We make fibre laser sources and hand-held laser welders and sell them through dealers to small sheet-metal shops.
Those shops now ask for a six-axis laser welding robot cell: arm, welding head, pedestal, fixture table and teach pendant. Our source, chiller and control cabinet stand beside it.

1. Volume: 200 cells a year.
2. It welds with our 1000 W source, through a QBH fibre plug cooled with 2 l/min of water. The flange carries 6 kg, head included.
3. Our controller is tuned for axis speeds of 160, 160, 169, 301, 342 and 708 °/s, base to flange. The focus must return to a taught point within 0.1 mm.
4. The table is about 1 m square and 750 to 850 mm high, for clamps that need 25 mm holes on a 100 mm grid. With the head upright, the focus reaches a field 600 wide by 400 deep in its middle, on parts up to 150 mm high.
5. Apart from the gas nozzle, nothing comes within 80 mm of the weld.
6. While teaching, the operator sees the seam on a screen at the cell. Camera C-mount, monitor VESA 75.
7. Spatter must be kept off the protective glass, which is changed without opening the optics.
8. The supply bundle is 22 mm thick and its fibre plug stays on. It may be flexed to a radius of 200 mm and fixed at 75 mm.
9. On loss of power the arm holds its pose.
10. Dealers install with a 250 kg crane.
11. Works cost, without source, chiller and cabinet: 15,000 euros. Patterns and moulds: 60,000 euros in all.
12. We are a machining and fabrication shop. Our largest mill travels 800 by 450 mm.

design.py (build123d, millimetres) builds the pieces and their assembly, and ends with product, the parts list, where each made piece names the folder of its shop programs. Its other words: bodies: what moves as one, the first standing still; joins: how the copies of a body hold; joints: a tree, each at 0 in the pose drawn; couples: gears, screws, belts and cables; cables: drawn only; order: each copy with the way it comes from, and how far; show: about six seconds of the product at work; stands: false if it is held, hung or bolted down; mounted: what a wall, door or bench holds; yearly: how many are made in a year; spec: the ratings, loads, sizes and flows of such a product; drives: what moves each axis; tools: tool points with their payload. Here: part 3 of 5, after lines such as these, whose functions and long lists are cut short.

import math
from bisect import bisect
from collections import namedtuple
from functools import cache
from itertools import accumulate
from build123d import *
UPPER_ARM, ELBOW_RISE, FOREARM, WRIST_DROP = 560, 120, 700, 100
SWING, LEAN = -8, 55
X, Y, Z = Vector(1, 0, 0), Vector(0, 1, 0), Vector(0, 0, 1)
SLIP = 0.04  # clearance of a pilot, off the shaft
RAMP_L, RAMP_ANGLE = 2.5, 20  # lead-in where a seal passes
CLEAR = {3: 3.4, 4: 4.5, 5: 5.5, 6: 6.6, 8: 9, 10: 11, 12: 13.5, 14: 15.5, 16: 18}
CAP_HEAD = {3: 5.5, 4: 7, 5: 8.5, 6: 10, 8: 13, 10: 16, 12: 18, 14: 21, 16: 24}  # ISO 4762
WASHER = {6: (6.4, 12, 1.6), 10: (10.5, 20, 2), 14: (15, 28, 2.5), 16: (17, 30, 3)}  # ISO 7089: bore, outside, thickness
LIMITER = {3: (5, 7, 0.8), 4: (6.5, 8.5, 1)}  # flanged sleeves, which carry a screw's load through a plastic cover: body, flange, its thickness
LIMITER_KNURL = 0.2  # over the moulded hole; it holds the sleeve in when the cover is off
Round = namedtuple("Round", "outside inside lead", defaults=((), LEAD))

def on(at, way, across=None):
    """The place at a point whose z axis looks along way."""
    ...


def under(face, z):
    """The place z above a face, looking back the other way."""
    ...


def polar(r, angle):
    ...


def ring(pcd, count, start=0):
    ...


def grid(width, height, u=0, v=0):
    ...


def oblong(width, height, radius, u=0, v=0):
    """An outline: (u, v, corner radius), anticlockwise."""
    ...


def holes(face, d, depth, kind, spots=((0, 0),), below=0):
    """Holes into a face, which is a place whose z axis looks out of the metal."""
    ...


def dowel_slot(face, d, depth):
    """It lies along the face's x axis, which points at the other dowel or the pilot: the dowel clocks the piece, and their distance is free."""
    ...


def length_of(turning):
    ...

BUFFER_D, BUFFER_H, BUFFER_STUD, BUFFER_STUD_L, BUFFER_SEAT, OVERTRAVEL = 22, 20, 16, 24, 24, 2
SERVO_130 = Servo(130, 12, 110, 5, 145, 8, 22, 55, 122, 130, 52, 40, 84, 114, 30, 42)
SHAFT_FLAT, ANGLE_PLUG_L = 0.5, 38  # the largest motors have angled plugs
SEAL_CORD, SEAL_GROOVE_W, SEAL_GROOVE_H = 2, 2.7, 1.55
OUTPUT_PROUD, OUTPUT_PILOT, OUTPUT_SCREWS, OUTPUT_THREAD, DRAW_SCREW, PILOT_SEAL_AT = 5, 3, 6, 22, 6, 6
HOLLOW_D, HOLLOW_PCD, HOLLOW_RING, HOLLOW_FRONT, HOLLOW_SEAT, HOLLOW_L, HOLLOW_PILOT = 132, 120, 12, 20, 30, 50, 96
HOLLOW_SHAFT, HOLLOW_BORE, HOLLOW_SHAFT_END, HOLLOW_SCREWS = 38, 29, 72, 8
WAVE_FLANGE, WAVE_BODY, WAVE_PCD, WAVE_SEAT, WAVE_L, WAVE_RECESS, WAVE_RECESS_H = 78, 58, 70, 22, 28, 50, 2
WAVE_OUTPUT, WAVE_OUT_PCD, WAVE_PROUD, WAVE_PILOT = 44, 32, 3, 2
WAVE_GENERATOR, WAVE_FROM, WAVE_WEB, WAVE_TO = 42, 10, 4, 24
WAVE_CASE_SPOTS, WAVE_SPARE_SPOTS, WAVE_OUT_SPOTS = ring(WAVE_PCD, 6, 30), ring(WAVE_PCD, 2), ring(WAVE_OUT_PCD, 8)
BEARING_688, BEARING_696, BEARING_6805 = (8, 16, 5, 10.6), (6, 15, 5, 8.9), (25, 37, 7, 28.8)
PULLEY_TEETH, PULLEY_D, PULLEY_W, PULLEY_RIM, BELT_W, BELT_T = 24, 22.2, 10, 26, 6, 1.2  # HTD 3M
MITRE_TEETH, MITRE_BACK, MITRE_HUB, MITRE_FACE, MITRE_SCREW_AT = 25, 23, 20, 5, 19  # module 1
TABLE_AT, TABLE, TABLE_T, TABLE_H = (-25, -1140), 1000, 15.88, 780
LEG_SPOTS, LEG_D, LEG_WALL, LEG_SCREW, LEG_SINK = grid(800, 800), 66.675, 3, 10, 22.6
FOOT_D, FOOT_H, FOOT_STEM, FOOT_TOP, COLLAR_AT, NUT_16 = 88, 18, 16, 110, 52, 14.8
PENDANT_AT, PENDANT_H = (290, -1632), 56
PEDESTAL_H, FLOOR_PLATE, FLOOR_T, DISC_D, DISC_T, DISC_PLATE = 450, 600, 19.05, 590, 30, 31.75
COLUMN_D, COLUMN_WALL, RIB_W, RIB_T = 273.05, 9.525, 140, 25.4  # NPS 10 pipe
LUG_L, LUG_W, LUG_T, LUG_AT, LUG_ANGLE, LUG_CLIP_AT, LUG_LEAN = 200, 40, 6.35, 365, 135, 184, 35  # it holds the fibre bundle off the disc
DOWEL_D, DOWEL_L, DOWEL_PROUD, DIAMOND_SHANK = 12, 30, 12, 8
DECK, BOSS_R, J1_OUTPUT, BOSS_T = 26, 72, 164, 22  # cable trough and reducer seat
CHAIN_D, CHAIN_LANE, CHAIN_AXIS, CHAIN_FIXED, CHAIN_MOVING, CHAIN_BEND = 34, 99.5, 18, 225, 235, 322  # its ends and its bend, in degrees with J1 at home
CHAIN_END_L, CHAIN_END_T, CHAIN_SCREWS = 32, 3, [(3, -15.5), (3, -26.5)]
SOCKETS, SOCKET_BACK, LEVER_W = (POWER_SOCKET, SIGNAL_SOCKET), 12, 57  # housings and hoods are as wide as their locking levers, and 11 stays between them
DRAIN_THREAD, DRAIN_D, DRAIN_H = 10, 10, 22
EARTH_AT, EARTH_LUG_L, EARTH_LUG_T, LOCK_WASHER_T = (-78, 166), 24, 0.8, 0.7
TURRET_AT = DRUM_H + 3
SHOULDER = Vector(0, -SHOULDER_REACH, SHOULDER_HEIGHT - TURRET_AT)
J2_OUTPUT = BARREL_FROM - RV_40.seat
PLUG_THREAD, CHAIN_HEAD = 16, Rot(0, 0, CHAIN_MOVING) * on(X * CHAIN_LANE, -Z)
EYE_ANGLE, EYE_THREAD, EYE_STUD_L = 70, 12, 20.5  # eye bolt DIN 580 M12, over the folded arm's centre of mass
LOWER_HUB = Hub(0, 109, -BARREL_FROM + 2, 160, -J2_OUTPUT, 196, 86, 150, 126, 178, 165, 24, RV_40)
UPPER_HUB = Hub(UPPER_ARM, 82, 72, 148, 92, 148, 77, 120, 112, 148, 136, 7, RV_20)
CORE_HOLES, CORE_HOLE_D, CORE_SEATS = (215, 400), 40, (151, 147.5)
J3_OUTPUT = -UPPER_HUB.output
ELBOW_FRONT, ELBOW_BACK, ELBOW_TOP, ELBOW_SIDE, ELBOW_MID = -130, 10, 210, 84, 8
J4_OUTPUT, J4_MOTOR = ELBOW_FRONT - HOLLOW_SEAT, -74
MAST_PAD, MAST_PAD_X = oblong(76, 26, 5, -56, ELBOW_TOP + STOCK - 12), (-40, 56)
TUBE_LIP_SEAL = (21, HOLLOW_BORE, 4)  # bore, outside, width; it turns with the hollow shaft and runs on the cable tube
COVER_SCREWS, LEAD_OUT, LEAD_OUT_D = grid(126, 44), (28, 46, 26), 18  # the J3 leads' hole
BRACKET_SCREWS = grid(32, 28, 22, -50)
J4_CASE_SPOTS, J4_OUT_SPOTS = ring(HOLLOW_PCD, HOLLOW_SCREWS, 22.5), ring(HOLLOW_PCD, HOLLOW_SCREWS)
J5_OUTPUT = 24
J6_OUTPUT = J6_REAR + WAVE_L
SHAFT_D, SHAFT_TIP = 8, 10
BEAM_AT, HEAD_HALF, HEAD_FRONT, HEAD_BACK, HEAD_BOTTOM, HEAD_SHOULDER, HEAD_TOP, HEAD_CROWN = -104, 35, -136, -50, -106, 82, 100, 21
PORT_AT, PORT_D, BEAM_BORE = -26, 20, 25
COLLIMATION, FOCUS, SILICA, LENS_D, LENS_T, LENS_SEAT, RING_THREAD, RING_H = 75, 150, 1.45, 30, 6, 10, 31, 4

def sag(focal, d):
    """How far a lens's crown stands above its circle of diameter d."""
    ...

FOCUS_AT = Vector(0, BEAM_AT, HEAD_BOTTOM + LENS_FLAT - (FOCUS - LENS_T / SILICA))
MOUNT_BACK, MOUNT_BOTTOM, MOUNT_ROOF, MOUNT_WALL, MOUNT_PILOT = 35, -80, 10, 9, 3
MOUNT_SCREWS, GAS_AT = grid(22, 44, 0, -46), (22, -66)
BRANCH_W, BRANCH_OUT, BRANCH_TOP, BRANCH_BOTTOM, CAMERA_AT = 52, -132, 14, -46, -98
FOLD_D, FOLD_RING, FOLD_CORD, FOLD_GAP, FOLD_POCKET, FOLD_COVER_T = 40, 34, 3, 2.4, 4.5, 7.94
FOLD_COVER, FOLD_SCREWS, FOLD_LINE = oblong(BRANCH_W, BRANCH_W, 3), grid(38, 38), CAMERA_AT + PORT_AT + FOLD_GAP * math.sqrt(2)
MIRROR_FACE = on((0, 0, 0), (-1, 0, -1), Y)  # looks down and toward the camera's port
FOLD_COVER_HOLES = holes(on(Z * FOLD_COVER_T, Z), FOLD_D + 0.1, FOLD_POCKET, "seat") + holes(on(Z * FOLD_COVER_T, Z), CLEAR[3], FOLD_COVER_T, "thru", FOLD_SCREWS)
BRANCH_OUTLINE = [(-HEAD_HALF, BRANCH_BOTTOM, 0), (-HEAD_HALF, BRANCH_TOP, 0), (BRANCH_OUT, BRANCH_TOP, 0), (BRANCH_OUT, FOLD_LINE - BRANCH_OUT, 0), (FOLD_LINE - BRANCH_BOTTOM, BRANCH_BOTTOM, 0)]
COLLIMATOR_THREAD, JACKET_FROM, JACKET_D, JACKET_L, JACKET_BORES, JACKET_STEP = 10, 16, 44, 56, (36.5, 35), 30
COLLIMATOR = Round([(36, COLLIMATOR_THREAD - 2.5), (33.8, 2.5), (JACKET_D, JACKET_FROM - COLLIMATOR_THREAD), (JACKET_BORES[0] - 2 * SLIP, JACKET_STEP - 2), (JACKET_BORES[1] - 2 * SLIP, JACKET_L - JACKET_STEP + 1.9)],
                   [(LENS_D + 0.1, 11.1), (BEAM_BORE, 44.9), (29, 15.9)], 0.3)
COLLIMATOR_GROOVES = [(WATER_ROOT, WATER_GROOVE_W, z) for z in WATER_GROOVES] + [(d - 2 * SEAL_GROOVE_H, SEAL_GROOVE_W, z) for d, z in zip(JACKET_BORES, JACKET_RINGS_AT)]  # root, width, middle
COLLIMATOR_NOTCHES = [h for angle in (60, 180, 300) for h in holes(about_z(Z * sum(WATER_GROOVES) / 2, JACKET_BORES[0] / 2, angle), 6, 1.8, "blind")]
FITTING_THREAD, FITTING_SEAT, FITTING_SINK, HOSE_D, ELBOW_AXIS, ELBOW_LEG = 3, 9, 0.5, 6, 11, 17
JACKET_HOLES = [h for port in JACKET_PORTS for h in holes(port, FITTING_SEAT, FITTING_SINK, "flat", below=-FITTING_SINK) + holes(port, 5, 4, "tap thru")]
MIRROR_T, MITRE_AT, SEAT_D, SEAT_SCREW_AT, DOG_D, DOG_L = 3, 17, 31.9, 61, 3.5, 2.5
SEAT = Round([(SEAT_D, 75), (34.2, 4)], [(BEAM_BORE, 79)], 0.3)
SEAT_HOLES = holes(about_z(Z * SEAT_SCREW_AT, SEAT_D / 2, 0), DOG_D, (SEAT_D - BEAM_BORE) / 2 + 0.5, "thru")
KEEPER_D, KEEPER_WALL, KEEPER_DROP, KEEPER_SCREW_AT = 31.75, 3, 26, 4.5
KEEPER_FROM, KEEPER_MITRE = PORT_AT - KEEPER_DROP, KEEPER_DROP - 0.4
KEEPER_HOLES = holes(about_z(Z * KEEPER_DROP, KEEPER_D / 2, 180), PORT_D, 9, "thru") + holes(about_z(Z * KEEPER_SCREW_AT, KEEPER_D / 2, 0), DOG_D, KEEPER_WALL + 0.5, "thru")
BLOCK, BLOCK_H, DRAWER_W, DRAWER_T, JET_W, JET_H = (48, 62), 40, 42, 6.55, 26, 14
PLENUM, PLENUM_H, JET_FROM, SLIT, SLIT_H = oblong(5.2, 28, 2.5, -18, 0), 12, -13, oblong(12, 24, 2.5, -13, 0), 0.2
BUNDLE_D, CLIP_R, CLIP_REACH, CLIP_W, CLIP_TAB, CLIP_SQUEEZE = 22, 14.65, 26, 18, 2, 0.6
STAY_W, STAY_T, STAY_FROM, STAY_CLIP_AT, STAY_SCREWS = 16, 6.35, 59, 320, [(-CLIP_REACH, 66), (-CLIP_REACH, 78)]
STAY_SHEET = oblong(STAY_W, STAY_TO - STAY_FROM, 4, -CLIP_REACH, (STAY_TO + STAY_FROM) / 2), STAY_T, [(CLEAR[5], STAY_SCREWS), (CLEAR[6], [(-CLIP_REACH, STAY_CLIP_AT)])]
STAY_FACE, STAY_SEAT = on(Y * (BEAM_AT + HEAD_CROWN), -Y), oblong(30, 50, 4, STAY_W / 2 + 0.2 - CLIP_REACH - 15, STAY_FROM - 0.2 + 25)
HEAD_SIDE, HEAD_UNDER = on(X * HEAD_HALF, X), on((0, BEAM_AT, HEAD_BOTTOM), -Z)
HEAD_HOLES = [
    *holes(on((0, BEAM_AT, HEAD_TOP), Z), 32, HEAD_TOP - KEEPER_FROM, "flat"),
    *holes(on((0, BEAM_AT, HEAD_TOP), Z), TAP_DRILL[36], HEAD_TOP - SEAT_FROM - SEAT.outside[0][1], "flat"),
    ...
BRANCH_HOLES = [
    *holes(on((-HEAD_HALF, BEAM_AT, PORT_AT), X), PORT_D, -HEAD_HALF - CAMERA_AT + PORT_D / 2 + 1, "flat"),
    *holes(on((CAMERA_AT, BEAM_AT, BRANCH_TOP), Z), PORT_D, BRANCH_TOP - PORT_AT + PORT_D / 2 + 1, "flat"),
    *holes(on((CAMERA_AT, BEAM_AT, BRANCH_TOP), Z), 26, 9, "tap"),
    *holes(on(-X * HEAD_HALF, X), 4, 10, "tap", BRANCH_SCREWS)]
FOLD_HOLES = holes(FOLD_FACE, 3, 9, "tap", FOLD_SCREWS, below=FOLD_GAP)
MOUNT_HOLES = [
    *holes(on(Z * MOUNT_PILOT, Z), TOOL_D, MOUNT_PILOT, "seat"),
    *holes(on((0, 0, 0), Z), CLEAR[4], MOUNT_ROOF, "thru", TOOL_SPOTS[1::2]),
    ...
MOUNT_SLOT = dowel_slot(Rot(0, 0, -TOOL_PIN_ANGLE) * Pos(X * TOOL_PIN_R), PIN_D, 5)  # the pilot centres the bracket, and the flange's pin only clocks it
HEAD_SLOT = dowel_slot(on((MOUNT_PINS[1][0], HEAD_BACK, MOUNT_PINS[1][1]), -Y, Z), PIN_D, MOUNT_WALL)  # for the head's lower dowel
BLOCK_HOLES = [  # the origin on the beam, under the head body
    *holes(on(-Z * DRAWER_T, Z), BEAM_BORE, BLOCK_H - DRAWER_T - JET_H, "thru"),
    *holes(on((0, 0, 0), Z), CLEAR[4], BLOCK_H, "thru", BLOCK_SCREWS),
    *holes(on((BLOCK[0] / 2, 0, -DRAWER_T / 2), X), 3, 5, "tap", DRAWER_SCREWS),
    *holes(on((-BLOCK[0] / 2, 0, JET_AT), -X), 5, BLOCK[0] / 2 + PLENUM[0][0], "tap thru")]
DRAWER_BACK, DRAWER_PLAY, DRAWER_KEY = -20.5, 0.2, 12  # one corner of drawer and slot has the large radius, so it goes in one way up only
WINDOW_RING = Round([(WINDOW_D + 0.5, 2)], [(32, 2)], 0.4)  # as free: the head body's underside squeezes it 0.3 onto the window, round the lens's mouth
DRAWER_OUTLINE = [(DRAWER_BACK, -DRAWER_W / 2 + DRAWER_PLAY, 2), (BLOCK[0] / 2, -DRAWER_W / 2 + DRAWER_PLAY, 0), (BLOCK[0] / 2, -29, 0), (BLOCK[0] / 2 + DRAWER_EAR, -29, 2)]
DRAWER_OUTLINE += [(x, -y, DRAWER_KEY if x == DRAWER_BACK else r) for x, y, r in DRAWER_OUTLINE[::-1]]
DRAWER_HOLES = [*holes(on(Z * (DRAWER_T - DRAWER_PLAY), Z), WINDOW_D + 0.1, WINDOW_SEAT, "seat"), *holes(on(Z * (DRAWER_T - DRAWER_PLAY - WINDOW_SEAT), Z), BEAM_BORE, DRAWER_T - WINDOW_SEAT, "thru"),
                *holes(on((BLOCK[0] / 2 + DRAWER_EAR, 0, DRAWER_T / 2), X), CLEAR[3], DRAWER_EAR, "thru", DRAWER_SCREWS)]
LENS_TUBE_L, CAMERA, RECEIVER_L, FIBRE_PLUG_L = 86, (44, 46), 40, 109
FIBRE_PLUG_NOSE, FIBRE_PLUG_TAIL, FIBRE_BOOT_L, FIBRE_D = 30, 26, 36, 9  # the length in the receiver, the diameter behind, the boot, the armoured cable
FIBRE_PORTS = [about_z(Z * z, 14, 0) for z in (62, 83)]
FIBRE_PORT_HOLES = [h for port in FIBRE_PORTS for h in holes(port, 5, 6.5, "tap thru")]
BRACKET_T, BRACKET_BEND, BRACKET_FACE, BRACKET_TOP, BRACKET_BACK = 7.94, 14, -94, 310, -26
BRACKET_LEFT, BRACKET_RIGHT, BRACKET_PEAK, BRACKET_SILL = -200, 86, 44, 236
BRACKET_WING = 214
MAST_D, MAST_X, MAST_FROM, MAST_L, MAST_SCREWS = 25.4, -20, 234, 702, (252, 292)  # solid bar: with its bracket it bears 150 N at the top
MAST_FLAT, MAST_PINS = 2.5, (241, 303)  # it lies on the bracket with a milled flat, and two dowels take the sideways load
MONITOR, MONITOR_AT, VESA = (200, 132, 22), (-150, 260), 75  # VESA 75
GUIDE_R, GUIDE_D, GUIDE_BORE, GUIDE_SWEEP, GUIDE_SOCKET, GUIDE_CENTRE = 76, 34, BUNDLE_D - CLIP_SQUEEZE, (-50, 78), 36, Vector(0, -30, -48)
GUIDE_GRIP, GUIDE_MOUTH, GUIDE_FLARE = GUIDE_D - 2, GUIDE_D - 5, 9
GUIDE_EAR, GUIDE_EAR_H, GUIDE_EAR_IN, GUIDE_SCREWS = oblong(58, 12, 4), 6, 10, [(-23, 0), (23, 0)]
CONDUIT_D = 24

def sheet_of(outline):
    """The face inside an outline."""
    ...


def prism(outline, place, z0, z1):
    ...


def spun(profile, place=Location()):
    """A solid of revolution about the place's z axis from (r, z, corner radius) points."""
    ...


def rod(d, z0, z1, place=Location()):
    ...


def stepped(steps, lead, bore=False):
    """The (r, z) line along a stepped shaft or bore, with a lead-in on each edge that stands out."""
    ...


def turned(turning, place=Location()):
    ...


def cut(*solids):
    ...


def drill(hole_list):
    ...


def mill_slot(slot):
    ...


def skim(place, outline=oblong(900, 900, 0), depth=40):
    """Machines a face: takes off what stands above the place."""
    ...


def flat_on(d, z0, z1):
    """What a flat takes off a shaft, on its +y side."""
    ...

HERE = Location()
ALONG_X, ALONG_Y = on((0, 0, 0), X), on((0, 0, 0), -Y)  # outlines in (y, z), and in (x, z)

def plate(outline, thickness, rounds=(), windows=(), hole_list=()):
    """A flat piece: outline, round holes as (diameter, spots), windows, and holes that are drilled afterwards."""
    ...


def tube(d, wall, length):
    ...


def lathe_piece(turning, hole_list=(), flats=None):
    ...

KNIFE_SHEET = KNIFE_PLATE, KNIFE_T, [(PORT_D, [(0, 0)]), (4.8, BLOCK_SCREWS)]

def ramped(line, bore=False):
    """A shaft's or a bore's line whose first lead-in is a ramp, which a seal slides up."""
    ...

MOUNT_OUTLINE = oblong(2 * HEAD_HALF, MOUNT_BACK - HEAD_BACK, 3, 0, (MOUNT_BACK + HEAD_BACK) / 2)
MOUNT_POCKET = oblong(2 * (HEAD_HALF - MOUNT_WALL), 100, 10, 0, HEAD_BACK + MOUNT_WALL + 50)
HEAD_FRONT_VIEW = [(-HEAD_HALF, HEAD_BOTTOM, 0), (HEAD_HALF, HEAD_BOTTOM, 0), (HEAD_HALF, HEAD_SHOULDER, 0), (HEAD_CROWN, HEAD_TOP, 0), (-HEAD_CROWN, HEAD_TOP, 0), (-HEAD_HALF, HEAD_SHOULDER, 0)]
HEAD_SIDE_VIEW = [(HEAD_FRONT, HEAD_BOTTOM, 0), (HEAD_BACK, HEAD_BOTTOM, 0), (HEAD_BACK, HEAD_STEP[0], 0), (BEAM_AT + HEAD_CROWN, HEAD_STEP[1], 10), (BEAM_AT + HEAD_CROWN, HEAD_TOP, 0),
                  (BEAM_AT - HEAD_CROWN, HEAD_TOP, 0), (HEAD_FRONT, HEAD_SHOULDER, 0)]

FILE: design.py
DRAWER_SLOT = [(x, y, DRAWER_KEY if x < 0 < y else r) for x, y, r in oblong(60, DRAWER_W, 2.5, DRAWER_BACK - 0.5 + 30, 0)]
JET_SLOT = oblong(60, JET_W, 6.5, JET_FROM + 30, 0)


def make_head_bracket():
    with BuildPart() as part:
        add(prism(MOUNT_OUTLINE, HERE, MOUNT_BOTTOM, MOUNT_PILOT))
        cut(prism(MOUNT_POCKET, HERE, MOUNT_BOTTOM, -MOUNT_ROOF))
        drill(MOUNT_HOLES)
        mill_slot(MOUNT_SLOT)
        mill_slot(HEAD_SLOT)
    return part.part


def make_head_body():
    with BuildPart() as part:
        add(prism(HEAD_SIDE_VIEW, ALONG_X, -HEAD_HALF, HEAD_HALF))
        add(prism(HEAD_FRONT_VIEW, ALONG_Y, 0, -HEAD_FRONT + 1), mode=Mode.INTERSECT)
        cut(prism(STAY_SEAT, STAY_FACE, 0, STAY_T))
        drill(HEAD_HOLES)
    return part.part


def make_camera_branch():
    with BuildPart() as part:
        add(prism(BRANCH_OUTLINE, ALONG_Y, -BEAM_AT - BRANCH_W / 2, -BEAM_AT + BRANCH_W / 2))
        drill(BRANCH_HOLES + FOLD_HOLES)
    return part.part


def make_mirror_cover():
    return plate(FOLD_COVER, FOLD_COVER_T, hole_list=FOLD_COVER_HOLES)


COLLIMATOR_HOLES = holes(on(Z * length_of(COLLIMATOR), Z), 30, 12, "tap") + holes(on((0, 0, 0), -Z), RING_THREAD, 9.1, "tap bored")


def make_collimator_tube():
    with BuildPart() as part:
        add(turned(COLLIMATOR))
        cut(*(sleeve(JACKET_D, root, z - width / 2, z + width / 2) for root, width, z in COLLIMATOR_GROOVES))
        drill(COLLIMATOR_HOLES + COLLIMATOR_NOTCHES)
    return part.part


JACKET = Round([(JACKET_D, JACKET_L)], [(JACKET_BORES[0], JACKET_STEP + 1), (JACKET_BORES[1], JACKET_L - JACKET_STEP - 1)], 0.3)


def jacket_bore():
    """A ramp leads into each of its two diameters."""
    (wide, step), (narrow, _) = JACKET.inside
    line = ramped(stepped(JACKET.inside, JACKET.lead, bore=True), bore=True)
    return [*line[:2], (wide / 2, step), (narrow / 2, step + RAMP_L), *line[-2:]]


def make_water_jacket():
    with BuildPart() as part:
        add(spun(stepped(JACKET.outside, JACKET.lead) + jacket_bore()[::-1]))
        drill(JACKET_HOLES)
    return part.part


def make_fibre_stay():
    """Its flat lies in the head's x and z."""
    return plate(*STAY_SHEET)


def make_mirror_seat():
    with BuildPart() as part:
        add(turned(SEAT))
        skim(Pos(0, 0, MITRE_AT) * MIRROR_FACE, depth=80)
        drill(SEAT_HOLES)
    return part.part


def make_mirror_keeper():
    with BuildPart() as part:
        add(tube(KEEPER_D, KEEPER_WALL, 2 * KEEPER_DROP))
        skim(under(Pos(0, 0, KEEPER_MITRE) * MIRROR_FACE, 0), depth=80)
        drill(KEEPER_HOLES)
    return part.part


def make_window_block():
    with BuildPart() as part:
        add(prism(oblong(*BLOCK, 2), HERE, -BLOCK_H, 0))
        cut(prism(DRAWER_SLOT, HERE, -DRAWER_T, 0), prism(JET_SLOT, HERE, -BLOCK_H, JET_H - BLOCK_H))
        cut(prism(PLENUM, HERE, -BLOCK_H, PLENUM_H - BLOCK_H), prism(SLIT, HERE, -BLOCK_H, SLIT_H - BLOCK_H))
        drill(BLOCK_HOLES)
    return part.part


def make_window_drawer():
    return plate(DRAWER_OUTLINE, round(DRAWER_T - DRAWER_PLAY, 2), hole_list=DRAWER_HOLES)


def make_splash_plate():
    return plate(*KNIFE_SHEET)


# ---------------------------------------------------------------- Mast
BRACKET_KNEE = ELBOW_TOP + BRACKET_BEND + BRACKET_T
BRACKET_OUTLINE = [(MAST_PAD_X[0], BRACKET_KNEE, 0), (MAST_PAD_X[1], BRACKET_KNEE, 0), (MAST_PAD_X[1], BRACKET_SILL, 2), (BRACKET_RIGHT, BRACKET_SILL, 4), (BRACKET_PEAK, BRACKET_TOP, 8),
                   (BRACKET_LEFT, BRACKET_TOP, 6), (BRACKET_LEFT, BRACKET_WING, 6), (-104, BRACKET_WING, 4), (-90, BRACKET_SILL, 4), (MAST_PAD_X[0], BRACKET_SILL, 2)]
VESA_SPOTS, MAST_SPOTS, MAST_PIN_SPOTS = grid(VESA, VESA, *MONITOR_AT), [(MAST_X, z) for z in MAST_SCREWS], [(MAST_X, z) for z in MAST_PINS]
BRACKET_HOLES = [*holes(on(Y * BRACKET_FACE, -Y), CLEAR[4], BRACKET_T, "thru", VESA_SPOTS), *holes(on(Y * BRACKET_FACE, -Y), CLEAR[6], BRACKET_T, "thru", MAST_SPOTS),
                 *holes(on(Y * BRACKET_FACE, -Y), 6, BRACKET_T, "ream thru", MAST_PIN_SPOTS[:1]), *holes(on(Z * (ELBOW_TOP + BRACKET_T), Z), CLEAR[6], BRACKET_T, "thru", BRACKET_SCREWS)]
BRACKET_SLOT = dowel_slot(on((MAST_X, BRACKET_FACE + BRACKET_T, MAST_PINS[1]), Y, -Z), 6, BRACKET_T)  # for the upper dowel
MAST_FACE, MAST_FLAT_L = on(Y * (MAST_FLAT - MAST_D / 2), -Y), BRACKET_TOP + 1 - MAST_FROM
MAST_FOOT_HOLES = holes(MAST_FACE, 6, 14, "tap", [(0, z - MAST_FROM) for z in MAST_SCREWS]) + holes(MAST_FACE, 6, 9, "ream", [(0, z - MAST_FROM) for z in MAST_PINS])
MAST_TOP_HOLES = holes(on((-MAST_D / 2, 0, MAST_L - GUIDE_SOCKET / 2), -X), 6, 14, "tap")


def make_mast_bracket():
    inner, outer = BRACKET_FACE + BRACKET_T, ELBOW_TOP + BRACKET_T
    angle = [(BRACKET_FACE, ELBOW_TOP, BRACKET_BEND + BRACKET_T), (BRACKET_BACK, ELBOW_TOP), (BRACKET_BACK, outer), (inner, outer, BRACKET_BEND), (inner, BRACKET_KNEE + 1), (BRACKET_FACE, BRACKET_KNEE + 1)]
    with BuildPart() as part:
        add(prism(angle, ALONG_X, *MAST_PAD_X))
        add(prism(BRACKET_OUTLINE, ALONG_Y, -inner, -BRACKET_FACE))
        drill(BRACKET_HOLES)
        mill_slot(BRACKET_SLOT)
    return part.part


def make_mast():
    with BuildPart() as part:
        with BuildSketch():
            Circle(MAST_D / 2)
        extrude(amount=MAST_L)
        skim(MAST_FACE, oblong(2 * MAST_D, 2 * MAST_FLAT_L, 0))
        drill(MAST_FOOT_HOLES + MAST_TOP_HOLES)
    return part.part


def guide_point(angle):
    """On the guide's centre line; the origin is the mast's top."""
    return GUIDE_CENTRE + (0, *polar(GUIDE_R, 90 - angle))


GUIDE_EARS = [on(guide_point(angle), guide_point(angle) - GUIDE_CENTRE) for angle in (GUIDE_SWEEP[0] + GUIDE_EAR_IN, GUIDE_SWEEP[1] - GUIDE_EAR_IN)]


def guide_bow(d, past=0):
    first, last = GUIDE_SWEEP
    return Solid.revolve(Face(Wire.make_circle(d / 2, Plane(Z * GUIDE_R, z_dir=Y))), last - first + 2 * past, Axis.X).moved(Pos(GUIDE_CENTRE) * Rot(-last - past, 0, 0))


def guide_mouth(angle, way):
    """The flare at one end of the bow, whose bore opens that way."""
    neck, place = GUIDE_BORE / 2 - 2, on(guide_point(angle), Vector(0, *polar(way, -angle)))
    return spun([(0, -2 * GUIDE_FLARE), (neck, -2 * GUIDE_FLARE), (GUIDE_BORE / 2, -GUIDE_FLARE / 2, 12), (GUIDE_MOUTH / 2, 0), (0, 0)], place)


def guide_half(mode):
    """The bow with its ears: what lies inside the parting drum, or outside it."""
    with BuildPart() as part:
        add([guide_bow(GUIDE_D), *(prism(GUIDE_EAR, ear, -GUIDE_EAR_H, GUIDE_EAR_H) for ear in GUIDE_EARS)])
        add(rod(2 * GUIDE_R, -GUIDE_D, GUIDE_D, on(GUIDE_CENTRE, X, -Z)), mode=mode)
        cut(guide_bow(GUIDE_BORE, 2), *map(guide_mouth, GUIDE_SWEEP, (-1, 1)))
        drill([h for ear in GUIDE_EARS for h in holes(ear, CLEAR[3], 2 * GUIDE_EAR_H, "thru", GUIDE_SCREWS, below=-GUIDE_EAR_H)])
    return part.part


def make_mast_guide():
    with BuildPart() as part:
        add(guide_half(Mode.INTERSECT))
        add([rod(GUIDE_GRIP - 0.4, -GUIDE_SOCKET, 12), rod(14, -GUIDE_GRIP / 2, 0, on(-Z * GUIDE_SOCKET / 2, X))])
        cut(guide_bow(GUIDE_BORE, 2), rod(MAST_D + 0.4, -GUIDE_SOCKET, 0))
        drill(holes(on((-GUIDE_D / 2, 0, -GUIDE_SOCKET / 2), -X), CLEAR[6], GUIDE_D / 2, "thru"))
    return part.part


def make_guide_cap():
    return guide_half(Mode.SUBTRACT)


# ---------------------------------------------------------------- Bought: standard parts
Screw = namedtuple("Screw", "norm d length")
KEY = {3: 2.5, 4: 3, 5: 4, 6: 5, 8: 6, 10: 8, 12: 10, 14: 12, 16: 14}


def hexagon(across_flats, z0, z1, place=HERE):
    return prism(ring(across_flats / math.cos(math.pi / 6), 6), place, z0, z1)


@cache
def make_screw(norm, d, length):
    r, tip = d / 2, min(0.12 * d, 0.6)
    head = {"ISO4762": [(r, 0), (CAP_HEAD[d] / 2, 0), (CAP_HEAD[d] / 2, 0.9 * d), (0.45 * CAP_HEAD[d], d), (0, d)],
            "ISO7380": [(r, 0), (0.95 * d, 0), (0.95 * d, 0.08 * d), (0.8 * d, 0.36 * d, 0.5 * d), (0.38 * d, 0.55 * d), (0, 0.55 * d)],
            "ISO10642": [(r, -0.62 * d), (1.12 * d, 0), (0, 0)], "ISO4026": [(r, 0), (0, 0)]}[norm]
    top, key = head[-1][1], {"ISO4762": KEY[d], "ISO4026": d / 2}.get(norm, 0.6 * d)
    with BuildPart() as part:
        add(spun([(0, -length), (r - tip, -length), (r, tip - length), *head]))
        cut(hexagon(key, top - (0.55 if norm == "ISO4762" else 0.4) * d, top))
    return part.part


def sleeve(outside, inside, z0, z1):
    with BuildPart() as part:
        add(spun([(inside / 2, z0), (outside / 2, z0), (outside / 2, z1), (inside / 2, z1)]))
    return part.part


def make_washer(d):
    bore, outside, thickness = WASHER[d]
    return sleeve(outside, bore, 0, thickness)


def make_limiter(d, wall):
    """It stands on the metal, and is as long as the cover's wall is thick. Its knurl is drawn plain, at half its height"""
    shank, flange, thickness = LIMITER[d]
    return lathe_piece(Round([(shank + LIMITER_KNURL / 2, wall), (flange, thickness)], [(CLEAR[d], wall + thickness)], 0.1))


def make_nut(d, across_flats, height):
    with BuildPart() as part:
        add(hexagon(across_flats, 0, height))
        add(spun([(d / 2, 0), (across_flats / 2, 0), (0.62 * across_flats, 0.12 * across_flats), (0.62 * across_flats, height - 0.12 * across_flats), (across_flats / 2, height), (d / 2, height)]), mode=Mode.INTERSECT)
    return part.part


def make_dowel(d, length):
    return lathe_piece(Round([(d, length)], lead=d / 10))


def make_diamond_pin():
    """Its head bears only along y, across the line to the round dowel."""
    with BuildPart() as part:
        add(turned(Round([(DIAMOND_SHANK + 0.02, DOWEL_L - DOWEL_PROUD), (DOWEL_D - 0.01, DOWEL_PROUD)])))
        cut(*(prism([(side * x, y) for x, y in ((1.5, -7), (5, 0), (1.5, 7), (8, 7), (8, -7))], HERE, DOWEL_L - DOWEL_PROUD, DOWEL_L) for side in (1, -1)))
    return part.part


def make_o_ring(mean, cord=SEAL_CORD):
    with BuildPart() as part:
        Torus(mean / 2, cord / 2)
    return part.part


def make_inner_ring(bearing):
    bore, _, width, shoulder = bearing
    return lathe_piece(Round([(shoulder, width)], [(bore, width)], 0.3))


def make_outer_ring(bearing):
    _, outside, width, shoulder = bearing
    return lathe_piece(Round([(outside, width)], [(shoulder + 0.3, width)], 0.3))


def shaft_room(d, z0, z1):
    """The bore for a shaft with a flat."""
    return rod(d + SLIP / 2, z0, z1).cut(flat_on(d, z0, z1).moved(Pos(0, SLIP / 2, 0)))


def seal_groove(mean, way):
    return sleeve(mean + SEAL_GROOVE_W, mean - SEAL_GROOVE_W, *sorted((0, way * SEAL_GROOVE_H)))


def ring_groove(d, z):
    """For an O-ring on a pilot of diameter d."""
    return sleeve(d, d - 2 * SEAL_GROOVE_H, z - SEAL_GROOVE_W / 2, z + SEAL_GROOVE_W / 2)


def make_pilot_ring(d):
    """As it lies stretched on the groove's floor."""
    return make_o_ring(d - 2 * SEAL_GROOVE_H + SEAL_CORD)


def make_lip_seal():
    """Its lip, which is drawn 0.1 into the tube that it runs on, looks toward +z."""
    bore, outside, width = TUBE_LIP_SEAL
    with BuildPart() as part:
        add(spun([(bore / 2 + 0.8, 0), (outside / 2, 0), (outside / 2, width), (outside / 2 - 1.2, width), (outside / 2 - 1.2, 1.2), (bore / 2 + 1.6, 1.2),
                  (bore / 2 + 0.8, width - 0.4), (bore / 2 - 0.1, width - 1.2)]))
    return part.part


# ---------------------------------------------------------------- Bought: servo motors, z = 0 on the mounting face, plugs on +y
def servo_section(s, width):
    diagonal = min(s.pcd - CAP_HEAD[s.screw] - 1, 1.16 * width)
    edge = diagonal / math.sqrt(2) - width / 2
    return [(*list(Vector(*p).rotate(Axis.Z, a))[:2], width / 14) for a in (0, 90, 180, 270) for p in ((width / 2, edge), (edge, width / 2))]


def servo_plugs(s):
    """Where the power and the encoder lead leave."""
    x, y = (ANGLE_PLUG_L, s.plug_l - s.plug / 2) if s is SERVO_130 else (0, s.plug_l)
    return [Vector(x, s.body / 2 + y, z) for z in (s.plug / 2 + 4 - s.stator, -s.stator - s.brake - s.encoder / 2)]


def plug_body(d, root, lead):
    """A motor's plug, straight or angled, up to where its lead leaves."""
    knee = on((0, lead.Y, lead.Z), X)
    angled = [turned(Round([(d + 2, d + 2), (d - 6, lead.X - d / 2 - 1)], lead=2), knee * Pos(0, 0, -d / 2 - 1))] if lead.X else []
    return [rod(d, root, lead.Y, on(Z * lead.Z, Y)), *angled]


def make_servo_stator(s, screws=4):
    power = servo_plugs(s)[0]
    with BuildPart() as part:
        add(prism(oblong(s.flange, s.flange, s.flange / 9), HERE, -s.plate, 0))
        add(prism(servo_section(s, s.body), HERE, -s.stator, -s.plate))
        add(turned(Round([(s.pilot - SLIP, s.pilot_h + 1)]), Pos(0, 0, -1)))
        add(prism(oblong(s.plug + 4, s.plug + 4, 2), on(Z * power.Z, Y), 0.4 * s.body, s.body / 2 + s.plug_l / 4))
        add(plug_body(s.plug, 0.4 * s.body, power))
        cut(rod(s.shaft + 0.1, -s.stator, s.pilot_h), rod(0.5 * s.body + 1, 6 - s.stator, -s.plate - 6))
        drill(holes(HERE, CLEAR[s.screw], s.plate, "thru", ring(s.pcd, screws, 45)))
        if s.seal:
            cut(seal_groove(s.seal, -1))
    return part.part


def make_servo_rotor(s):
    brake, disc = -s.stator - s.brake / 2, -s.stator - s.brake - s.encoder / 2
    with BuildPart() as part:
        add(turned(Round([(s.shaft, s.shaft_l - disc)]), Pos(0, 0, disc)))
        add(rod(0.5 * s.body, 6.2 - s.stator, -s.plate - 6.2))  # magnets
        add(rod(0.6 * s.body, brake - 2, brake + 2))  # brake disc
        add(rod(0.5 * s.cap, disc - 1, disc + 1))  # code disc
        cut(flat_on(s.shaft, s.pilot_h + 1, s.shaft_l))
        if s.seal:
            drill(holes(on(Z * s.shaft_l, Z), DRAW_SCREW, 16, "tap"))
    return part.part


def make_servo_brake(s):
    middle = -s.stator - s.brake / 2
    with BuildPart() as part:
        add(prism(servo_section(s, s.body), HERE, -s.stator - s.brake, -s.stator))
        cut(rod(s.shaft + 1, -s.stator - s.brake, -s.stator), rod(0.6 * s.body + 2, middle - 2.2, middle + 2.2))
    return part.part


def make_servo_encoder(s):
    top, lead = -s.stator - s.brake, servo_plugs(s)[1]
    with BuildPart() as part:
        add(rod(s.cap, top - s.encoder, top) if s is SERVO_130 else prism(servo_section(s, s.cap), HERE, top - s.encoder, top))
        fillet(part.edges().group_by(Axis.Z)[0], s.cap / 16)
        add(plug_body(0.8 * s.plug, 0.3 * s.cap, lead))
        cut(rod(0.5 * s.cap + 4, top - s.encoder + 4, top))
    return part.part


# ---------------------------------------------------------------- Bought: reducers, their teeth not drawn
def make_cycloid_case(u):
    middle = u.length / 2
    with BuildPart() as part:
        add(turned(Round([(u.nose - SLIP, u.front - OUTPUT_PROUD), (u.flange, u.seat - u.front), (u.pilot - SLIP, u.length - u.seat)]), Pos(0, 0, OUTPUT_PROUD)))
        cut(rod(u.output + 0.1, 0, u.length), rod(u.output + 14.1, middle - 14.05, middle + 14.05))
        cut(ring_groove(u.pilot, u.seat + PILOT_SEAL_AT))
        drill(holes(on(Z * u.seat, Z), CLEAR[u.screw], u.seat - u.front, "thru", ring(u.pcd, u.count, 180 / u.count)))
    return part.part


def cycloid_threads(u):
    return holes(on((0, 0, 0), -Z), u.out_screw, OUTPUT_THREAD, "tap", ring(u.out_pcd, OUTPUT_SCREWS))


def make_cycloid_carrier(u):
    with BuildPart() as part:
        add(turned(Round([(u.output - SLIP, u.length / 2 - 14), (u.output + 14, 28), (u.output - SLIP, u.length / 2 - 16)], [(u.hub + 0.4, u.length - 2)])))
        cut(seal_groove(u.seal, 1))
        drill(cycloid_threads(u))
    return part.part


def make_cycloid_input(u):
    tip, top = u.motor_at - u.servo.shaft_l, u.motor_at - u.servo.pilot_h - 3
    with BuildPart() as part:
        add(rod(u.hub, u.hub_from, top))
        cut(shaft_room(u.servo.shaft, tip, top), rod(CLEAR[DRAW_SCREW], u.hub_from, tip))
    return part.part


HOLLOW_THREADS = holes(on((0, 0, 0), -Z), 5, HOLLOW_RING, "tap thru", J4_OUT_SPOTS)
WAVE_THREADS = holes(on((0, 0, 0), -Z), 4, 9, "tap thru", WAVE_OUT_SPOTS)


def make_hollow_case():
    with BuildPart() as part:
        add(turned(Round([(104, HOLLOW_FRONT - HOLLOW_RING - 0.1), (HOLLOW_D - 2, HOLLOW_SEAT - HOLLOW_FRONT), (HOLLOW_PILOT - SLIP, HOLLOW_L - HOLLOW_SEAT)]), Pos(0, 0, HOLLOW_RING + 0.1)))
        cut(rod(70.1, 0, 44.1), rod(86.1, 21.95, 30.05), rod(HOLLOW_SHAFT + 0.1, 0, HOLLOW_L), ring_groove(HOLLOW_PILOT, HOLLOW_SEAT + PILOT_SEAL_AT))
        drill(holes(on(Z * HOLLOW_SEAT, Z), CLEAR[5], HOLLOW_SEAT - HOLLOW_FRONT, "thru", J4_CASE_SPOTS))
    return part.part


def make_hollow_output():
    """The output ring with the flexspline; the case's screws go in through its eight large holes."""
    with BuildPart() as part:
        add(turned(Round([(HOLLOW_D - SLIP, HOLLOW_RING), (70, 10), (86, 8), (70, 14)], [(HOLLOW_SHAFT + 0.1, 8), (64, 36)])))
        drill(HOLLOW_THREADS + holes(on((0, 0, 0), -Z), 9.2, HOLLOW_RING, "thru", J4_CASE_SPOTS))
    return part.part


def make_hollow_input():
    with BuildPart() as part:
        add(turned(Round([(HOLLOW_SHAFT - SLIP / 2, 30), (63.8, 12), (HOLLOW_SHAFT - SLIP / 2, HOLLOW_SHAFT_END - 44)], [(HOLLOW_BORE, HOLLOW_SHAFT_END - 2)]), Pos(0, 0, 2)))
        cut(flat_on(HOLLOW_SHAFT, HOLLOW_SHAFT_END - 9, HOLLOW_SHAFT_END))
    return part.part


def make_wave_case():
    with BuildPart() as part:
        add(turned(Round([(WAVE_BODY - SLIP, WAVE_SEAT - WAVE_PROUD), (WAVE_FLANGE, WAVE_L - WAVE_SEAT)],
                         [(WAVE_OUTPUT + 0.1, 2), (50.1, 4.7), (WAVE_GENERATOR + 0.2, WAVE_L - WAVE_PROUD - 6.7 - WAVE_RECESS_H), (WAVE_RECESS, WAVE_RECESS_H)], 0.3), Pos(0, 0, WAVE_PROUD)))
        drill(holes(on(Z * WAVE_L, Z), CLEAR[4], WAVE_L - WAVE_SEAT, "thru", WAVE_CASE_SPOTS + WAVE_SPARE_SPOTS))
    return part.part


def make_wave_output(bore):
    return lathe_piece(Round([(WAVE_OUTPUT - SLIP, 5.1), (50, 4.5)], bore, 0.3), [h._replace(depth=9.6) for h in WAVE_THREADS])


def make_wave_generator(through=CLEAR[4], boss_from=None):
    """J5's has a boss that reaches the inner ring of the 696."""
    with BuildPart() as part:
        add(rod(WAVE_GENERATOR, WAVE_FROM, WAVE_TO))
        if boss_from:
            add(rod(BEARING_696[3], boss_from, WAVE_FROM))
        cut(shaft_room(SHAFT_D, WAVE_FROM + WAVE_WEB, WAVE_TO - 1), rod(SHAFT_D + SLIP / 2, WAVE_TO - 1, WAVE_TO), rod(through, 0, WAVE_TO))
    return part.part


PULLEY_THREAD = holes(on((0, PULLEY_D / 2, PULLEY_W / 2), Y), 3, (PULLEY_D - SHAFT_D) / 2 + 0.4, "tap thru")
MITRE_THREAD = holes(on((0, MITRE_HUB / 2, MITRE_SCREW_AT), Y), 4, (MITRE_HUB - SHAFT_D) / 2 + 0.7, "tap thru")


def make_pulley():
    with BuildPart() as part:
        with BuildSketch():
            Circle(PULLEY_D / 2)
            with PolarLocations(PULLEY_D / 2 - 0.25, PULLEY_TEETH):
                Circle(0.95, mode=Mode.SUBTRACT)
        extrude(amount=PULLEY_W)
        add([rod(PULLEY_RIM, z, z + 1.5) for z in (0, PULLEY_W - 1.5)])
        cut(rod(SHAFT_D + SLIP / 2, 0, PULLEY_W))
        drill(PULLEY_THREAD)
    return part.part


def make_belt(centres):
    with BuildPart() as part:
        with BuildSketch():
            with Locations((centres / 2, 0)):
                SlotCenterToCenter(centres, PULLEY_D + 2 * BELT_T)
                SlotCenterToCenter(centres, PULLEY_D, mode=Mode.SUBTRACT)
            with Locations(*[(u, v * PULLEY_D / 2) for u in range(15, int(centres) - 14, 3) for v in (-1, 1)]):
                Circle(0.85)
        extrude(amount=BELT_W / 2, both=True)
    return part.part


def make_mitre_gear():
    """The cones' apex at the origin, the hub toward +z, a tooth on +x."""
    pitch, lean = MITRE_TEETH / 2, math.sqrt(0.5)
    inner = 1 - MITRE_FACE * lean / pitch
    heel = lambda up: (pitch + up * lean, pitch - up * lean)
    flank = [(-1.4, 0.95), (-0.5, 0.85), (0, 0.7), (0.9, 0.32)]
    profile = [Vector(heel(up)[0], side * half, heel(up)[1]) for side in (1, -1) for up, half in flank[::side]]
    tooth = Solid.make_loft([Wire.make_polygon([p * k for p in profile]) for k in (inner, 1)], ruled=True)
    (r, z), (r0, z0) = heel(-1.25), heel(-2)
    with BuildPart() as part:
        add(spun([(0, z0 * inner), (r0 * inner, z0 * inner), (r * inner, z * inner), (r, z), (MITRE_HUB / 2, z + r - MITRE_HUB / 2), (MITRE_HUB / 2, MITRE_BACK), (0, MITRE_BACK)]))
        add([tooth.moved(Rot(0, 0, 360 * k / MITRE_TEETH)) for k in range(MITRE_TEETH)])
        cut(rod(SHAFT_D + SLIP / 2, 0, MITRE_BACK))
        drill(MITRE_THREAD)
    return part.part


# ---------------------------------------------------------------- Bought: fittings, optics, camera, monitor, pendant
def make_foot():
    with BuildPart() as part:
        add(spun([(0, 0), (FOOT_D / 2, 0), (FOOT_D / 2, 7, 4), (14, FOOT_H), (FOOT_STEM / 2, FOOT_H), (FOOT_STEM / 2, FOOT_TOP - 1), (FOOT_STEM / 2 - 1, FOOT_TOP), (0, FOOT_TOP)]))
        add(hexagon(22, FOOT_H, FOOT_H + 10))
    return part.part


def studded(d, length, *solids):
    """A fitting that stands on z = 0 with its thread below."""
    with BuildPart() as part:
        add([rod(d, -length, 0), *solids])
    return part.part


def make_buffer():
    with BuildPart() as part:
        add(studded(BUFFER_STUD, BUFFER_STUD_L, rod(BUFFER_D, 0, BUFFER_H)))
        cut(hexagon(8, BUFFER_H - 6, BUFFER_H))
    return part.part


def make_eye_bolt():
    """DIN 580 M12; the ring lies across x."""
    with BuildPart() as part:
        add(studded(EYE_THREAD, EYE_STUD_L, spun([(0, 0), (15, 0), (15, 4), (9, 10), (0, 10)])))
        with Locations(on(Z * 26.5, X)):
            Torus(21, 6)
        cut(rod(29.8, -20, 20, on(Z * 26.5, X)))
    return part.part


def make_earth_lug():
    """A ring terminal; its barrel points to +x."""
    with BuildPart() as part:
        add([rod(12, 0, EARTH_LUG_T), prism(oblong(EARTH_LUG_L, 6, 0, EARTH_LUG_L / 2, 0), HERE, 0, EARTH_LUG_T), rod(5.6, EARTH_LUG_L - 10, EARTH_LUG_L, on(Z * 3, X))])
        cut(rod(6.4, 0, EARTH_LUG_T))
    return part.part


PLUG_NECK, PLUG_REACH, PLUG_BORE, PLUG_BEND = 24, 34, 20, 16

def make_conduit_elbow():
    """A divisible fitting that is closed round the harness and swivels on its thread; the conduit leaves toward +x."""
    straight = PLUG_NECK - PLUG_BEND
    with BuildPart() as part:
        add(studded(25, PLUG_THREAD, rod(31, 0, PLUG_NECK), Solid.make_sphere(17).moved(Pos(0, 0, PLUG_NECK)), rod(30, 0, PLUG_REACH, on(Z * PLUG_NECK, X))))
        cut(rod(PLUG_BORE, -PLUG_THREAD, straight), rod(PLUG_BORE, PLUG_BEND, PLUG_REACH, on(Z * PLUG_NECK, X)))
        cut(Solid.revolve(Face(Wire.make_circle(PLUG_BORE / 2, Plane.XY.offset(straight))), 90, Axis((PLUG_BEND, 0, straight), Y)))
    return part.part


def make_lead_gland():
    """Its split rubber insert grips the four leads of J1 and J2."""
    with BuildPart() as part:
        add(studded(25, PLUG_THREAD, hexagon(28, 0, 4), rod(26, 4, 8)))
        cut(rod(21, -PLUG_THREAD, 8))
    return part.part


def make_chain_end(way):
    """The bracket that takes the chain's last link and ties its leads down. It stands on z = 0, and the chain leaves along y, that way."""
    with BuildPart() as part:
        add([rod(CHAIN_D + 1, -10, 0, on(Z * CHAIN_AXIS, Y * way)), prism(oblong(13, CHAIN_END_L, 2, 2.5, -way * CHAIN_END_L / 2), HERE, 0, CHAIN_END_T)])
        cut(rod(CHAIN_D - 6, -10, 0, on(Z * CHAIN_AXIS, Y * way)))
        drill(holes(on(Z * CHAIN_END_T, Z), CLEAR[4], CHAIN_END_T, "thru", [(u, way * v) for u, v in CHAIN_SCREWS]))
    return part.part


def make_grommet():
    return lathe_piece(Round([(LEAD_OUT_D + 1.6, 1), (LEAD_OUT_D + 0.6, 9), (LEAD_OUT_D + 5, 2)], [(14, 12)]))


HOLDER_SPLIT, HOLDER_H, HOLDER_EYE = 20, 36, -19


def make_holder_half(z0, z1):
    """A clamp that parts through its eye; one screw holds both halves on the arm."""
    with BuildPart() as part:
        add([rod(17, 0, 6), prism(oblong(47, 2 * (HOLDER_H - HOLDER_SPLIT), 4, -11.5, HOLDER_SPLIT), ALONG_X, -9, 9)])
        cut(rod(CLEAR[8], 0, HOLDER_H), rod(CONDUIT_D + 1, -9, 9, on((0, HOLDER_EYE, HOLDER_SPLIT), X)))
        add(rod(100, z0, z1), mode=Mode.INTERSECT)
    return part.part


def make_core_plug():
    return lathe_piece(Round([(CORE_HOLE_D + 1.8, 7), (CORE_HOLE_D + 6, 1.5)], [(CORE_HOLE_D - 5, 7), (0, 1.5)]))


def make_socket(s):
    """A heavy rectangular connector's panel housing and insert, with the clamp that holds the cables behind it. Its two locking levers are drawn open and fixed"""
    width, height = s.window
    pivot, grip = height / 2 - 14, s.flange[1] / 2 + 1
    with BuildPart() as part:
        for end in (HERE, Rot(0, 0, 180)):
            add(prism([(pivot - 6, 8, 4), (grip + 4, 18, 3), (grip + 4, 32, 3), (pivot - 6, 22, 4)], end * ALONG_X, -LEVER_W / 2, LEVER_W / 2))
        cut(prism(oblong(LEVER_W - 4, 2 * grip, 3), HERE, 0, 40))
        add([rod(8, -LEVER_W / 2, LEVER_W / 2, on((0, side * pivot, 16), X)) for side in (1, -1)])
        add([prism(oblong(*s.flange, 4), HERE, 0, 4), prism(oblong(width + 6, height + 4, 4), HERE, 4, 28), prism(oblong(width - 2, height - 2, 3), HERE, -SOCKET_BACK, 0)])
        add(prism(oblong(20, 46, 3), HERE, -SOCKET_BACK - 14, -SOCKET_BACK))
        cut(prism(oblong(width - 2, height - 4, 2), HERE, 14, 28), prism(oblong(12, 42, 2), HERE, -SOCKET_BACK - 14, -SOCKET_BACK))
        drill(holes(on(Z * 4, Z), CLEAR[4], 4, "thru", s.screws))
    return part.part


def make_drain_fitting():
    with BuildPart() as part:
        add(studded(DRAIN_THREAD, 10, hexagon(15, 0, 8), rod(15, 8, DRAIN_H)))
        cut(rod(7, -10, DRAIN_H))
    return part.part


def make_drain_union():
    """With its cap on."""
    with BuildPart() as part:
        add(studded(16, 20, hexagon(22, 0, 5), rod(18, 5, 16)))
        cut(rod(7, -20, 12))
    return part.part


def make_pendant_socket():
    return studded(16, 14, hexagon(22, 0, 4), rod(19, 4, 22))


def make_hose_fitting():
    with BuildPart() as part:
        add(studded(5, FITTING_THREAD, hexagon(8, 0, 5), rod(9.5, 5, 16)))
        cut(rod(3, -FITTING_THREAD, 16), rod(HOSE_D, 6, 16))
    return part.part


def make_hose_elbow():
    """It swivels on its thread; the hose leaves toward +x."""
    leg = on(Z * ELBOW_AXIS, X)
    with BuildPart() as part:
        add(studded(5, FITTING_THREAD, hexagon(7.5, 0, 4), rod(10.4, 4, ELBOW_AXIS + 5.5), rod(9.5, 0, ELBOW_LEG, leg)))
        cut(rod(3, -FITTING_THREAD, ELBOW_AXIS), Pos(0, 0, ELBOW_AXIS) * Solid.make_sphere(2.2), rod(3, 0, ELBOW_LEG, leg), rod(HOSE_D, 6, ELBOW_LEG, leg))
    return part.part


def make_bundle_clip():
    """z = 0 is the face that it is screwed to, through its tab at the origin; the bundle runs along y."""
    loop = on((CLIP_REACH, 0, CLIP_R), Y)
    with BuildPart() as part:
        add([rod(2 * CLIP_R, -CLIP_W / 2, CLIP_W / 2, loop), prism(oblong(CLIP_REACH + 2, CLIP_W - 3, 3, CLIP_REACH / 2 - 6.5, 0), HERE, 0, CLIP_TAB)])
        cut(rod(BUNDLE_D - CLIP_SQUEEZE, -CLIP_W, CLIP_W, loop), rod(CLEAR[6], 0, CLIP_TAB))
    return part.part


def make_lens(focal):
    """Its flat side lies on z = 0."""
    with BuildPart() as part:
        with BuildSketch(Plane.XZ):
            with BuildLine():
                edge = LENS_D / 2, LENS_T - sag(focal, LENS_D)
                Polyline((0, LENS_T), (0, 0), (LENS_D / 2, 0), edge)
                ThreePointArc(edge, (LENS_D / 4, LENS_T - sag(focal, LENS_D / 2)), (0, LENS_T))
            make_face()
        revolve(axis=Axis.Z)
    return part.part


def make_lens_ring():
    """It bears with its face z = 0; the key's slots are in the other."""
    with BuildPart() as part:
        add(sleeve(RING_THREAD, BEAM_BORE, -RING_H, 0))
        cut(prism(oblong(RING_THREAD + 2, 1.5, 0), HERE, -RING_H, 1 - RING_H))
    return part.part


def make_dog_screw():
    """ISO 4028 M5 x 20; z = 0 at the shoulder over its dog."""
    with BuildPart() as part:
        add(studded(DOG_D - SLIP, DOG_L, rod(5, 0, 20 - DOG_L)))
        cut(hexagon(2.5, 18 - DOG_L, 20 - DOG_L))
    return part.part


def make_glass(d, thickness):
    with BuildPart() as part:
        add(rod(d, 0, thickness))
    return part.part


def make_window_ring():
    return lathe_piece(WINDOW_RING)


def make_dichroic():
    with BuildPart() as part:
        add(rod(SEAT_D - 0.25, -SEAT_D, SEAT_D))
        add(prism(oblong(80, 80, 0), MIRROR_FACE, 0, MIRROR_T), mode=Mode.INTERSECT)
    return part.part


def make_fibre_receiver():
    with BuildPart() as part:
        add(turned(Round([(30, 10), (38, 12), (34, RECEIVER_L - 24), (38, 12)], [(20, 20), (24, RECEIVER_L - 10)]), Pos(0, 0, -10)))
    return part.part


def make_fibre_plug():
    """The water runs down one side of it, round the fibre's end, where stray light is absorbed, and up the other."""
    outlet, inlet = (port.position.Z for port in FIBRE_PORTS)
    with BuildPart() as part:
        add(turned(Round([(24 - SLIP, FIBRE_PLUG_NOSE), (30, 46), (33, 14), (FIBRE_PLUG_TAIL, FIBRE_PLUG_L - FIBRE_BOOT_L - 60)], lead=1)))
        add(spun([(0, -FIBRE_BOOT_L), (FIBRE_PLUG_TAIL / 2 - 3, -FIBRE_BOOT_L), (FIBRE_D / 2, 0), (0, 0)], Pos(0, 0, FIBRE_PLUG_NOSE + FIBRE_PLUG_L)))
        cut(sleeve(18, 8, 8, 48), sleeve(18, 8, inlet - 3, inlet + 3), rod(4.4, 40, inlet, Pos(-6.5, 0, 0)), rod(4.4, 40, outlet + 3, Pos(6.5, 0, 0)))
        cut(*(rod(FITTING_SEAT + 1, 0, 4, port) for port in FIBRE_PORTS))
        drill(FIBRE_PORT_HOLES)
    return part.part


def make_lens_tube():
    return lathe_piece(Round([(26, 8), (34, 8), (30, LENS_TUBE_L - 26), (33, 18), (25.4, 4)], [(18, LENS_TUBE_L + 12)]))


def make_camera():
    side, height = CAMERA
    with BuildPart() as part:
        add(prism(oblong(side, side, 5), HERE, 0, height))
        chamfer(part.edges().group_by(Axis.Z)[0] + part.edges().group_by(Axis.Z)[-1], 2)
        add([rod(10, height, height + 22, Pos(-6, 0, 0)), rod(8, height, height + 8, Pos(9, 0, 0))])
        cut(rod(25.4, 0, 6))
    return part.part


MONITOR_THREADS = holes(on((0, 0, 0), -Z), 4, 8, "tap", grid(VESA, VESA))


def make_monitor():
    width, height, depth = MONITOR
    with BuildPart() as part:
        add(prism(oblong(width, height, 3), HERE, 0, depth))
        cut(prism(oblong(width - 20, height - 22, 1, 0, 2), HERE, depth - 2, depth))
        add([rod(6, depth, depth + 0.8, Pos(x, 6.5 - height / 2, 0)) for x in range(-36, 37, 18)])
        drill(MONITOR_THREADS)
    return part.part


def make_monitor_screen():
    return plate(oblong(MONITOR[0] - 22, MONITOR[1] - 24, 1, 0, 2), 1)


# The gas hose's joints, from its foot on the bracket's side.
GAS_PATH = [(0, 0, 0), (0, 0, 14), (4, -2, 28), (6, -12, 41), (6, -27, 49), (3, -44, 50), (-5, -60, 48), (-14, -75, 45), (-23, -90, 42)]
GAS_INLET, GAS_SPOUT_L = Vector(22, 0, 10), 21
# Its last joint looks at the focus, and carries a copper tube that ends 15 short of it
NOZZLE_D, NOZZLE_BORE, NOZZLE_GRIP, NOZZLE_GAP = 6, 4, 8, 15
GAS_AIM = Plane(HEAD_SIDE * Pos(*GAS_AT, 0)).to_local_coords(FOCUS_AT) - GAS_PATH[-1]
GAS_TIP, GAS_SPOUT = GAS_AIM.normalized() * GAS_SPOUT_L + GAS_PATH[-1], Plane(GAS_PATH[-1], z_dir=GAS_AIM).location


def make_gas_hose():
    # It is bent toward the weld by hand, and its valve turns; drawn as one piece
    joints = [Vector(p) for p in (*GAS_PATH, GAS_TIP)]
    with BuildPart() as part:
        add([rod(8, -8, 0), rod(17, 0, 16), rod(9, 0, GAS_INLET.X, on(Z * GAS_INLET.Z, X))])
        for a, b in zip(joints[1:], joints[2:]):
            length = (b - a).length
            add(spun([(0, -5), (5, -5), (8, -1, 3), (7, 5, 6), (4.5, length), (0, length)], Plane(a, z_dir=b - a).location))
        add([rod(8, 0, 20, on(joints[2], Y)), prism(oblong(8, 28, 3), on(joints[2], Y), 18, 27)])  # the valve's handle
        cut(rod(4, 0, GAS_INLET.X, on(Z * GAS_INLET.Z, X)), rod(5, GAS_INLET.Z - 3, joints[1].Z + 1))
        for a, b in zip(joints[1:], joints[2:]):
            cut(rod(3, -1, (b - a).length + 1, Plane(a, z_dir=b - a).location), Pos(a) * Solid.make_sphere(2.2))
        cut(rod(NOZZLE_D, GAS_SPOUT_L - NOZZLE_GRIP, GAS_SPOUT_L + 1, GAS_SPOUT))
    return part.part


def make_gas_nozzle():
    return sleeve(NOZZLE_D, NOZZLE_BORE, GAS_SPOUT_L - NOZZLE_GRIP, GAS_AIM.length - NOZZLE_GAP)


PENDANT_OUTLINE = [(-68, 0, 16), (74, 0, 16), (80, 140, 30), (122, 168, 30), (160, 186, 20), (160, 300, 24), (104, 335, 20), (-80, 335, 16), (-80, 160, 60), (-68, 120, 60)]
PENDANT_WINDOW, PENDANT_SCREEN = (oblong(160 - gap, 138 - gap, 3, 14, 246) for gap in (0, 2))
PENDANT_KEYS = oblong(120, 132, 4, 3, 86)
PENDANT_SEAM = 36
PENDANT_STOP, PENDANT_SWITCH, PENDANT_LEAD = (132, 205), (130, 275), Vector(-112, -56, 18)


def make_pendant_case():
    with BuildPart() as part:
        add(prism(PENDANT_OUTLINE, HERE, 18, PENDANT_H))
        fillet(part.edges().group_by(Axis.Z)[-1] + part.edges().group_by(Axis.Z)[0], 9)
        cut(prism(PENDANT_OUTLINE, HERE, PENDANT_SEAM, PENDANT_SEAM + 1))
        with BuildSketch(Plane.XY.offset(PENDANT_SEAM)):
            add(sheet_of(PENDANT_OUTLINE))
            offset(amount=-1)
        extrude(amount=1)
        add([prism(oblong(124, 120, 24, 4, 72), HERE, 0, 20), prism(oblong(190, 110, 24, 36, 250), HERE, 0, 20)])
        add(prism(oblong(44, 46, 10, -80, 22), HERE, 6, 40))
        boot = Vector(-86, 8, 22)
        add(spun([(0, 0), (13, 0), (12, 30), (7, (PENDANT_LEAD - boot).length), (0, (PENDANT_LEAD - boot).length)], Plane(boot, z_dir=PENDANT_LEAD - boot).location))
        add(prism([(-126, 56, 10), (-104, 40, 6), (-104, 170, 6), (-78, 182, 2), (-78, 196, 2), (-126, 178, 10)], HERE, 12, 46))  # hand strap
        cut(prism(PENDANT_WINDOW, HERE, PENDANT_H - 4, PENDANT_H), prism(PENDANT_KEYS, HERE, PENDANT_H - 1.5, PENDANT_H))
    return part.part


def make_pendant_screen():
    return plate(PENDANT_SCREEN, 1.5)


def make_pendant_keys():
    with BuildPart() as part:
        add(prism(PENDANT_KEYS, HERE, 0, 0.5))
        with BuildSketch(Plane.XY.offset(0.5)):
            with Locations((3, 86)):
                with GridLocations(19, 18, 6, 7):
                    RectangleRounded(15, 13, 2)
        extrude(amount=2.5)
    return part.part


def make_stop_button():
    # Button and key switch move inside the pendant; drawn fixed
    with BuildPart() as part:
        add(spun([(0, 0), (12, 0), (12, 12), (18, 14), (18, 28, 7), (0, 30)]))
    return part.part


def make_key_switch():
    with BuildPart() as part:
        add([rod(28, 0, 10), prism(oblong(4, 24, 1), HERE, 10, 30)])
    return part.part


# ---------------------------------------------------------------- Where everything stands
TABLE_FRAME = Pos(*TABLE_AT, 0)
LEGS = [TABLE_FRAME * Pos(*spot, 0) for spot in LEG_SPOTS]
PENDANT = Pos(*PENDANT_AT, TABLE_H)
DISC = Pos(0, 0, PEDESTAL_H - DISC_T)
FLANGE = DISC * Pos(0, 0, -FLOOR_T)
LUG = Rot(0, 0, LUG_ANGLE) * on((COLUMN_D / 2, LUG_T / 2, LUG_AT), -Y)
BASE = Pos(0, 0, PEDESTAL_H)
TURRET = BASE * Rot(0, 0, SWING) * Pos(0, 0, TURRET_AT)
ARM = TURRET * Pos(SHOULDER) * Rot(-LEAN, 0, 0) * on((0, 0, 0), -X, Z)
ELBOW = TURRET * Pos(SHOULDER + (0, *polar(UPPER_ARM, 90 - LEAN)))
WRIST = ELBOW * Pos(0, -FOREARM, ELBOW_RISE)
TOOL = WRIST * Pos(0, 0, -WRIST_DROP)
BEAM = TOOL * Pos(0, BEAM_AT, 0)

J1_UNIT, J2_UNIT, J3_UNIT = BASE * Pos(0, 0, J1_OUTPUT), TURRET * on(SHOULDER + X * J2_OUTPUT, X), ELBOW * on(X * J3_OUTPUT, X)
J1_CASE, J2_CARRIER, J3_CARRIER = J1_UNIT * Rot(0, 0, SWING), *(ARM * on((hub.at, 0, hub.output), -Z) for hub in (LOWER_HUB, UPPER_HUB))
J4_UNIT, J5_UNIT, J6_UNIT = ELBOW * on((0, J4_OUTPUT, ELBOW_RISE), Y), WRIST * on(X * J5_OUTPUT, X), WRIST * Pos(0, 0, -J6_OUTPUT)
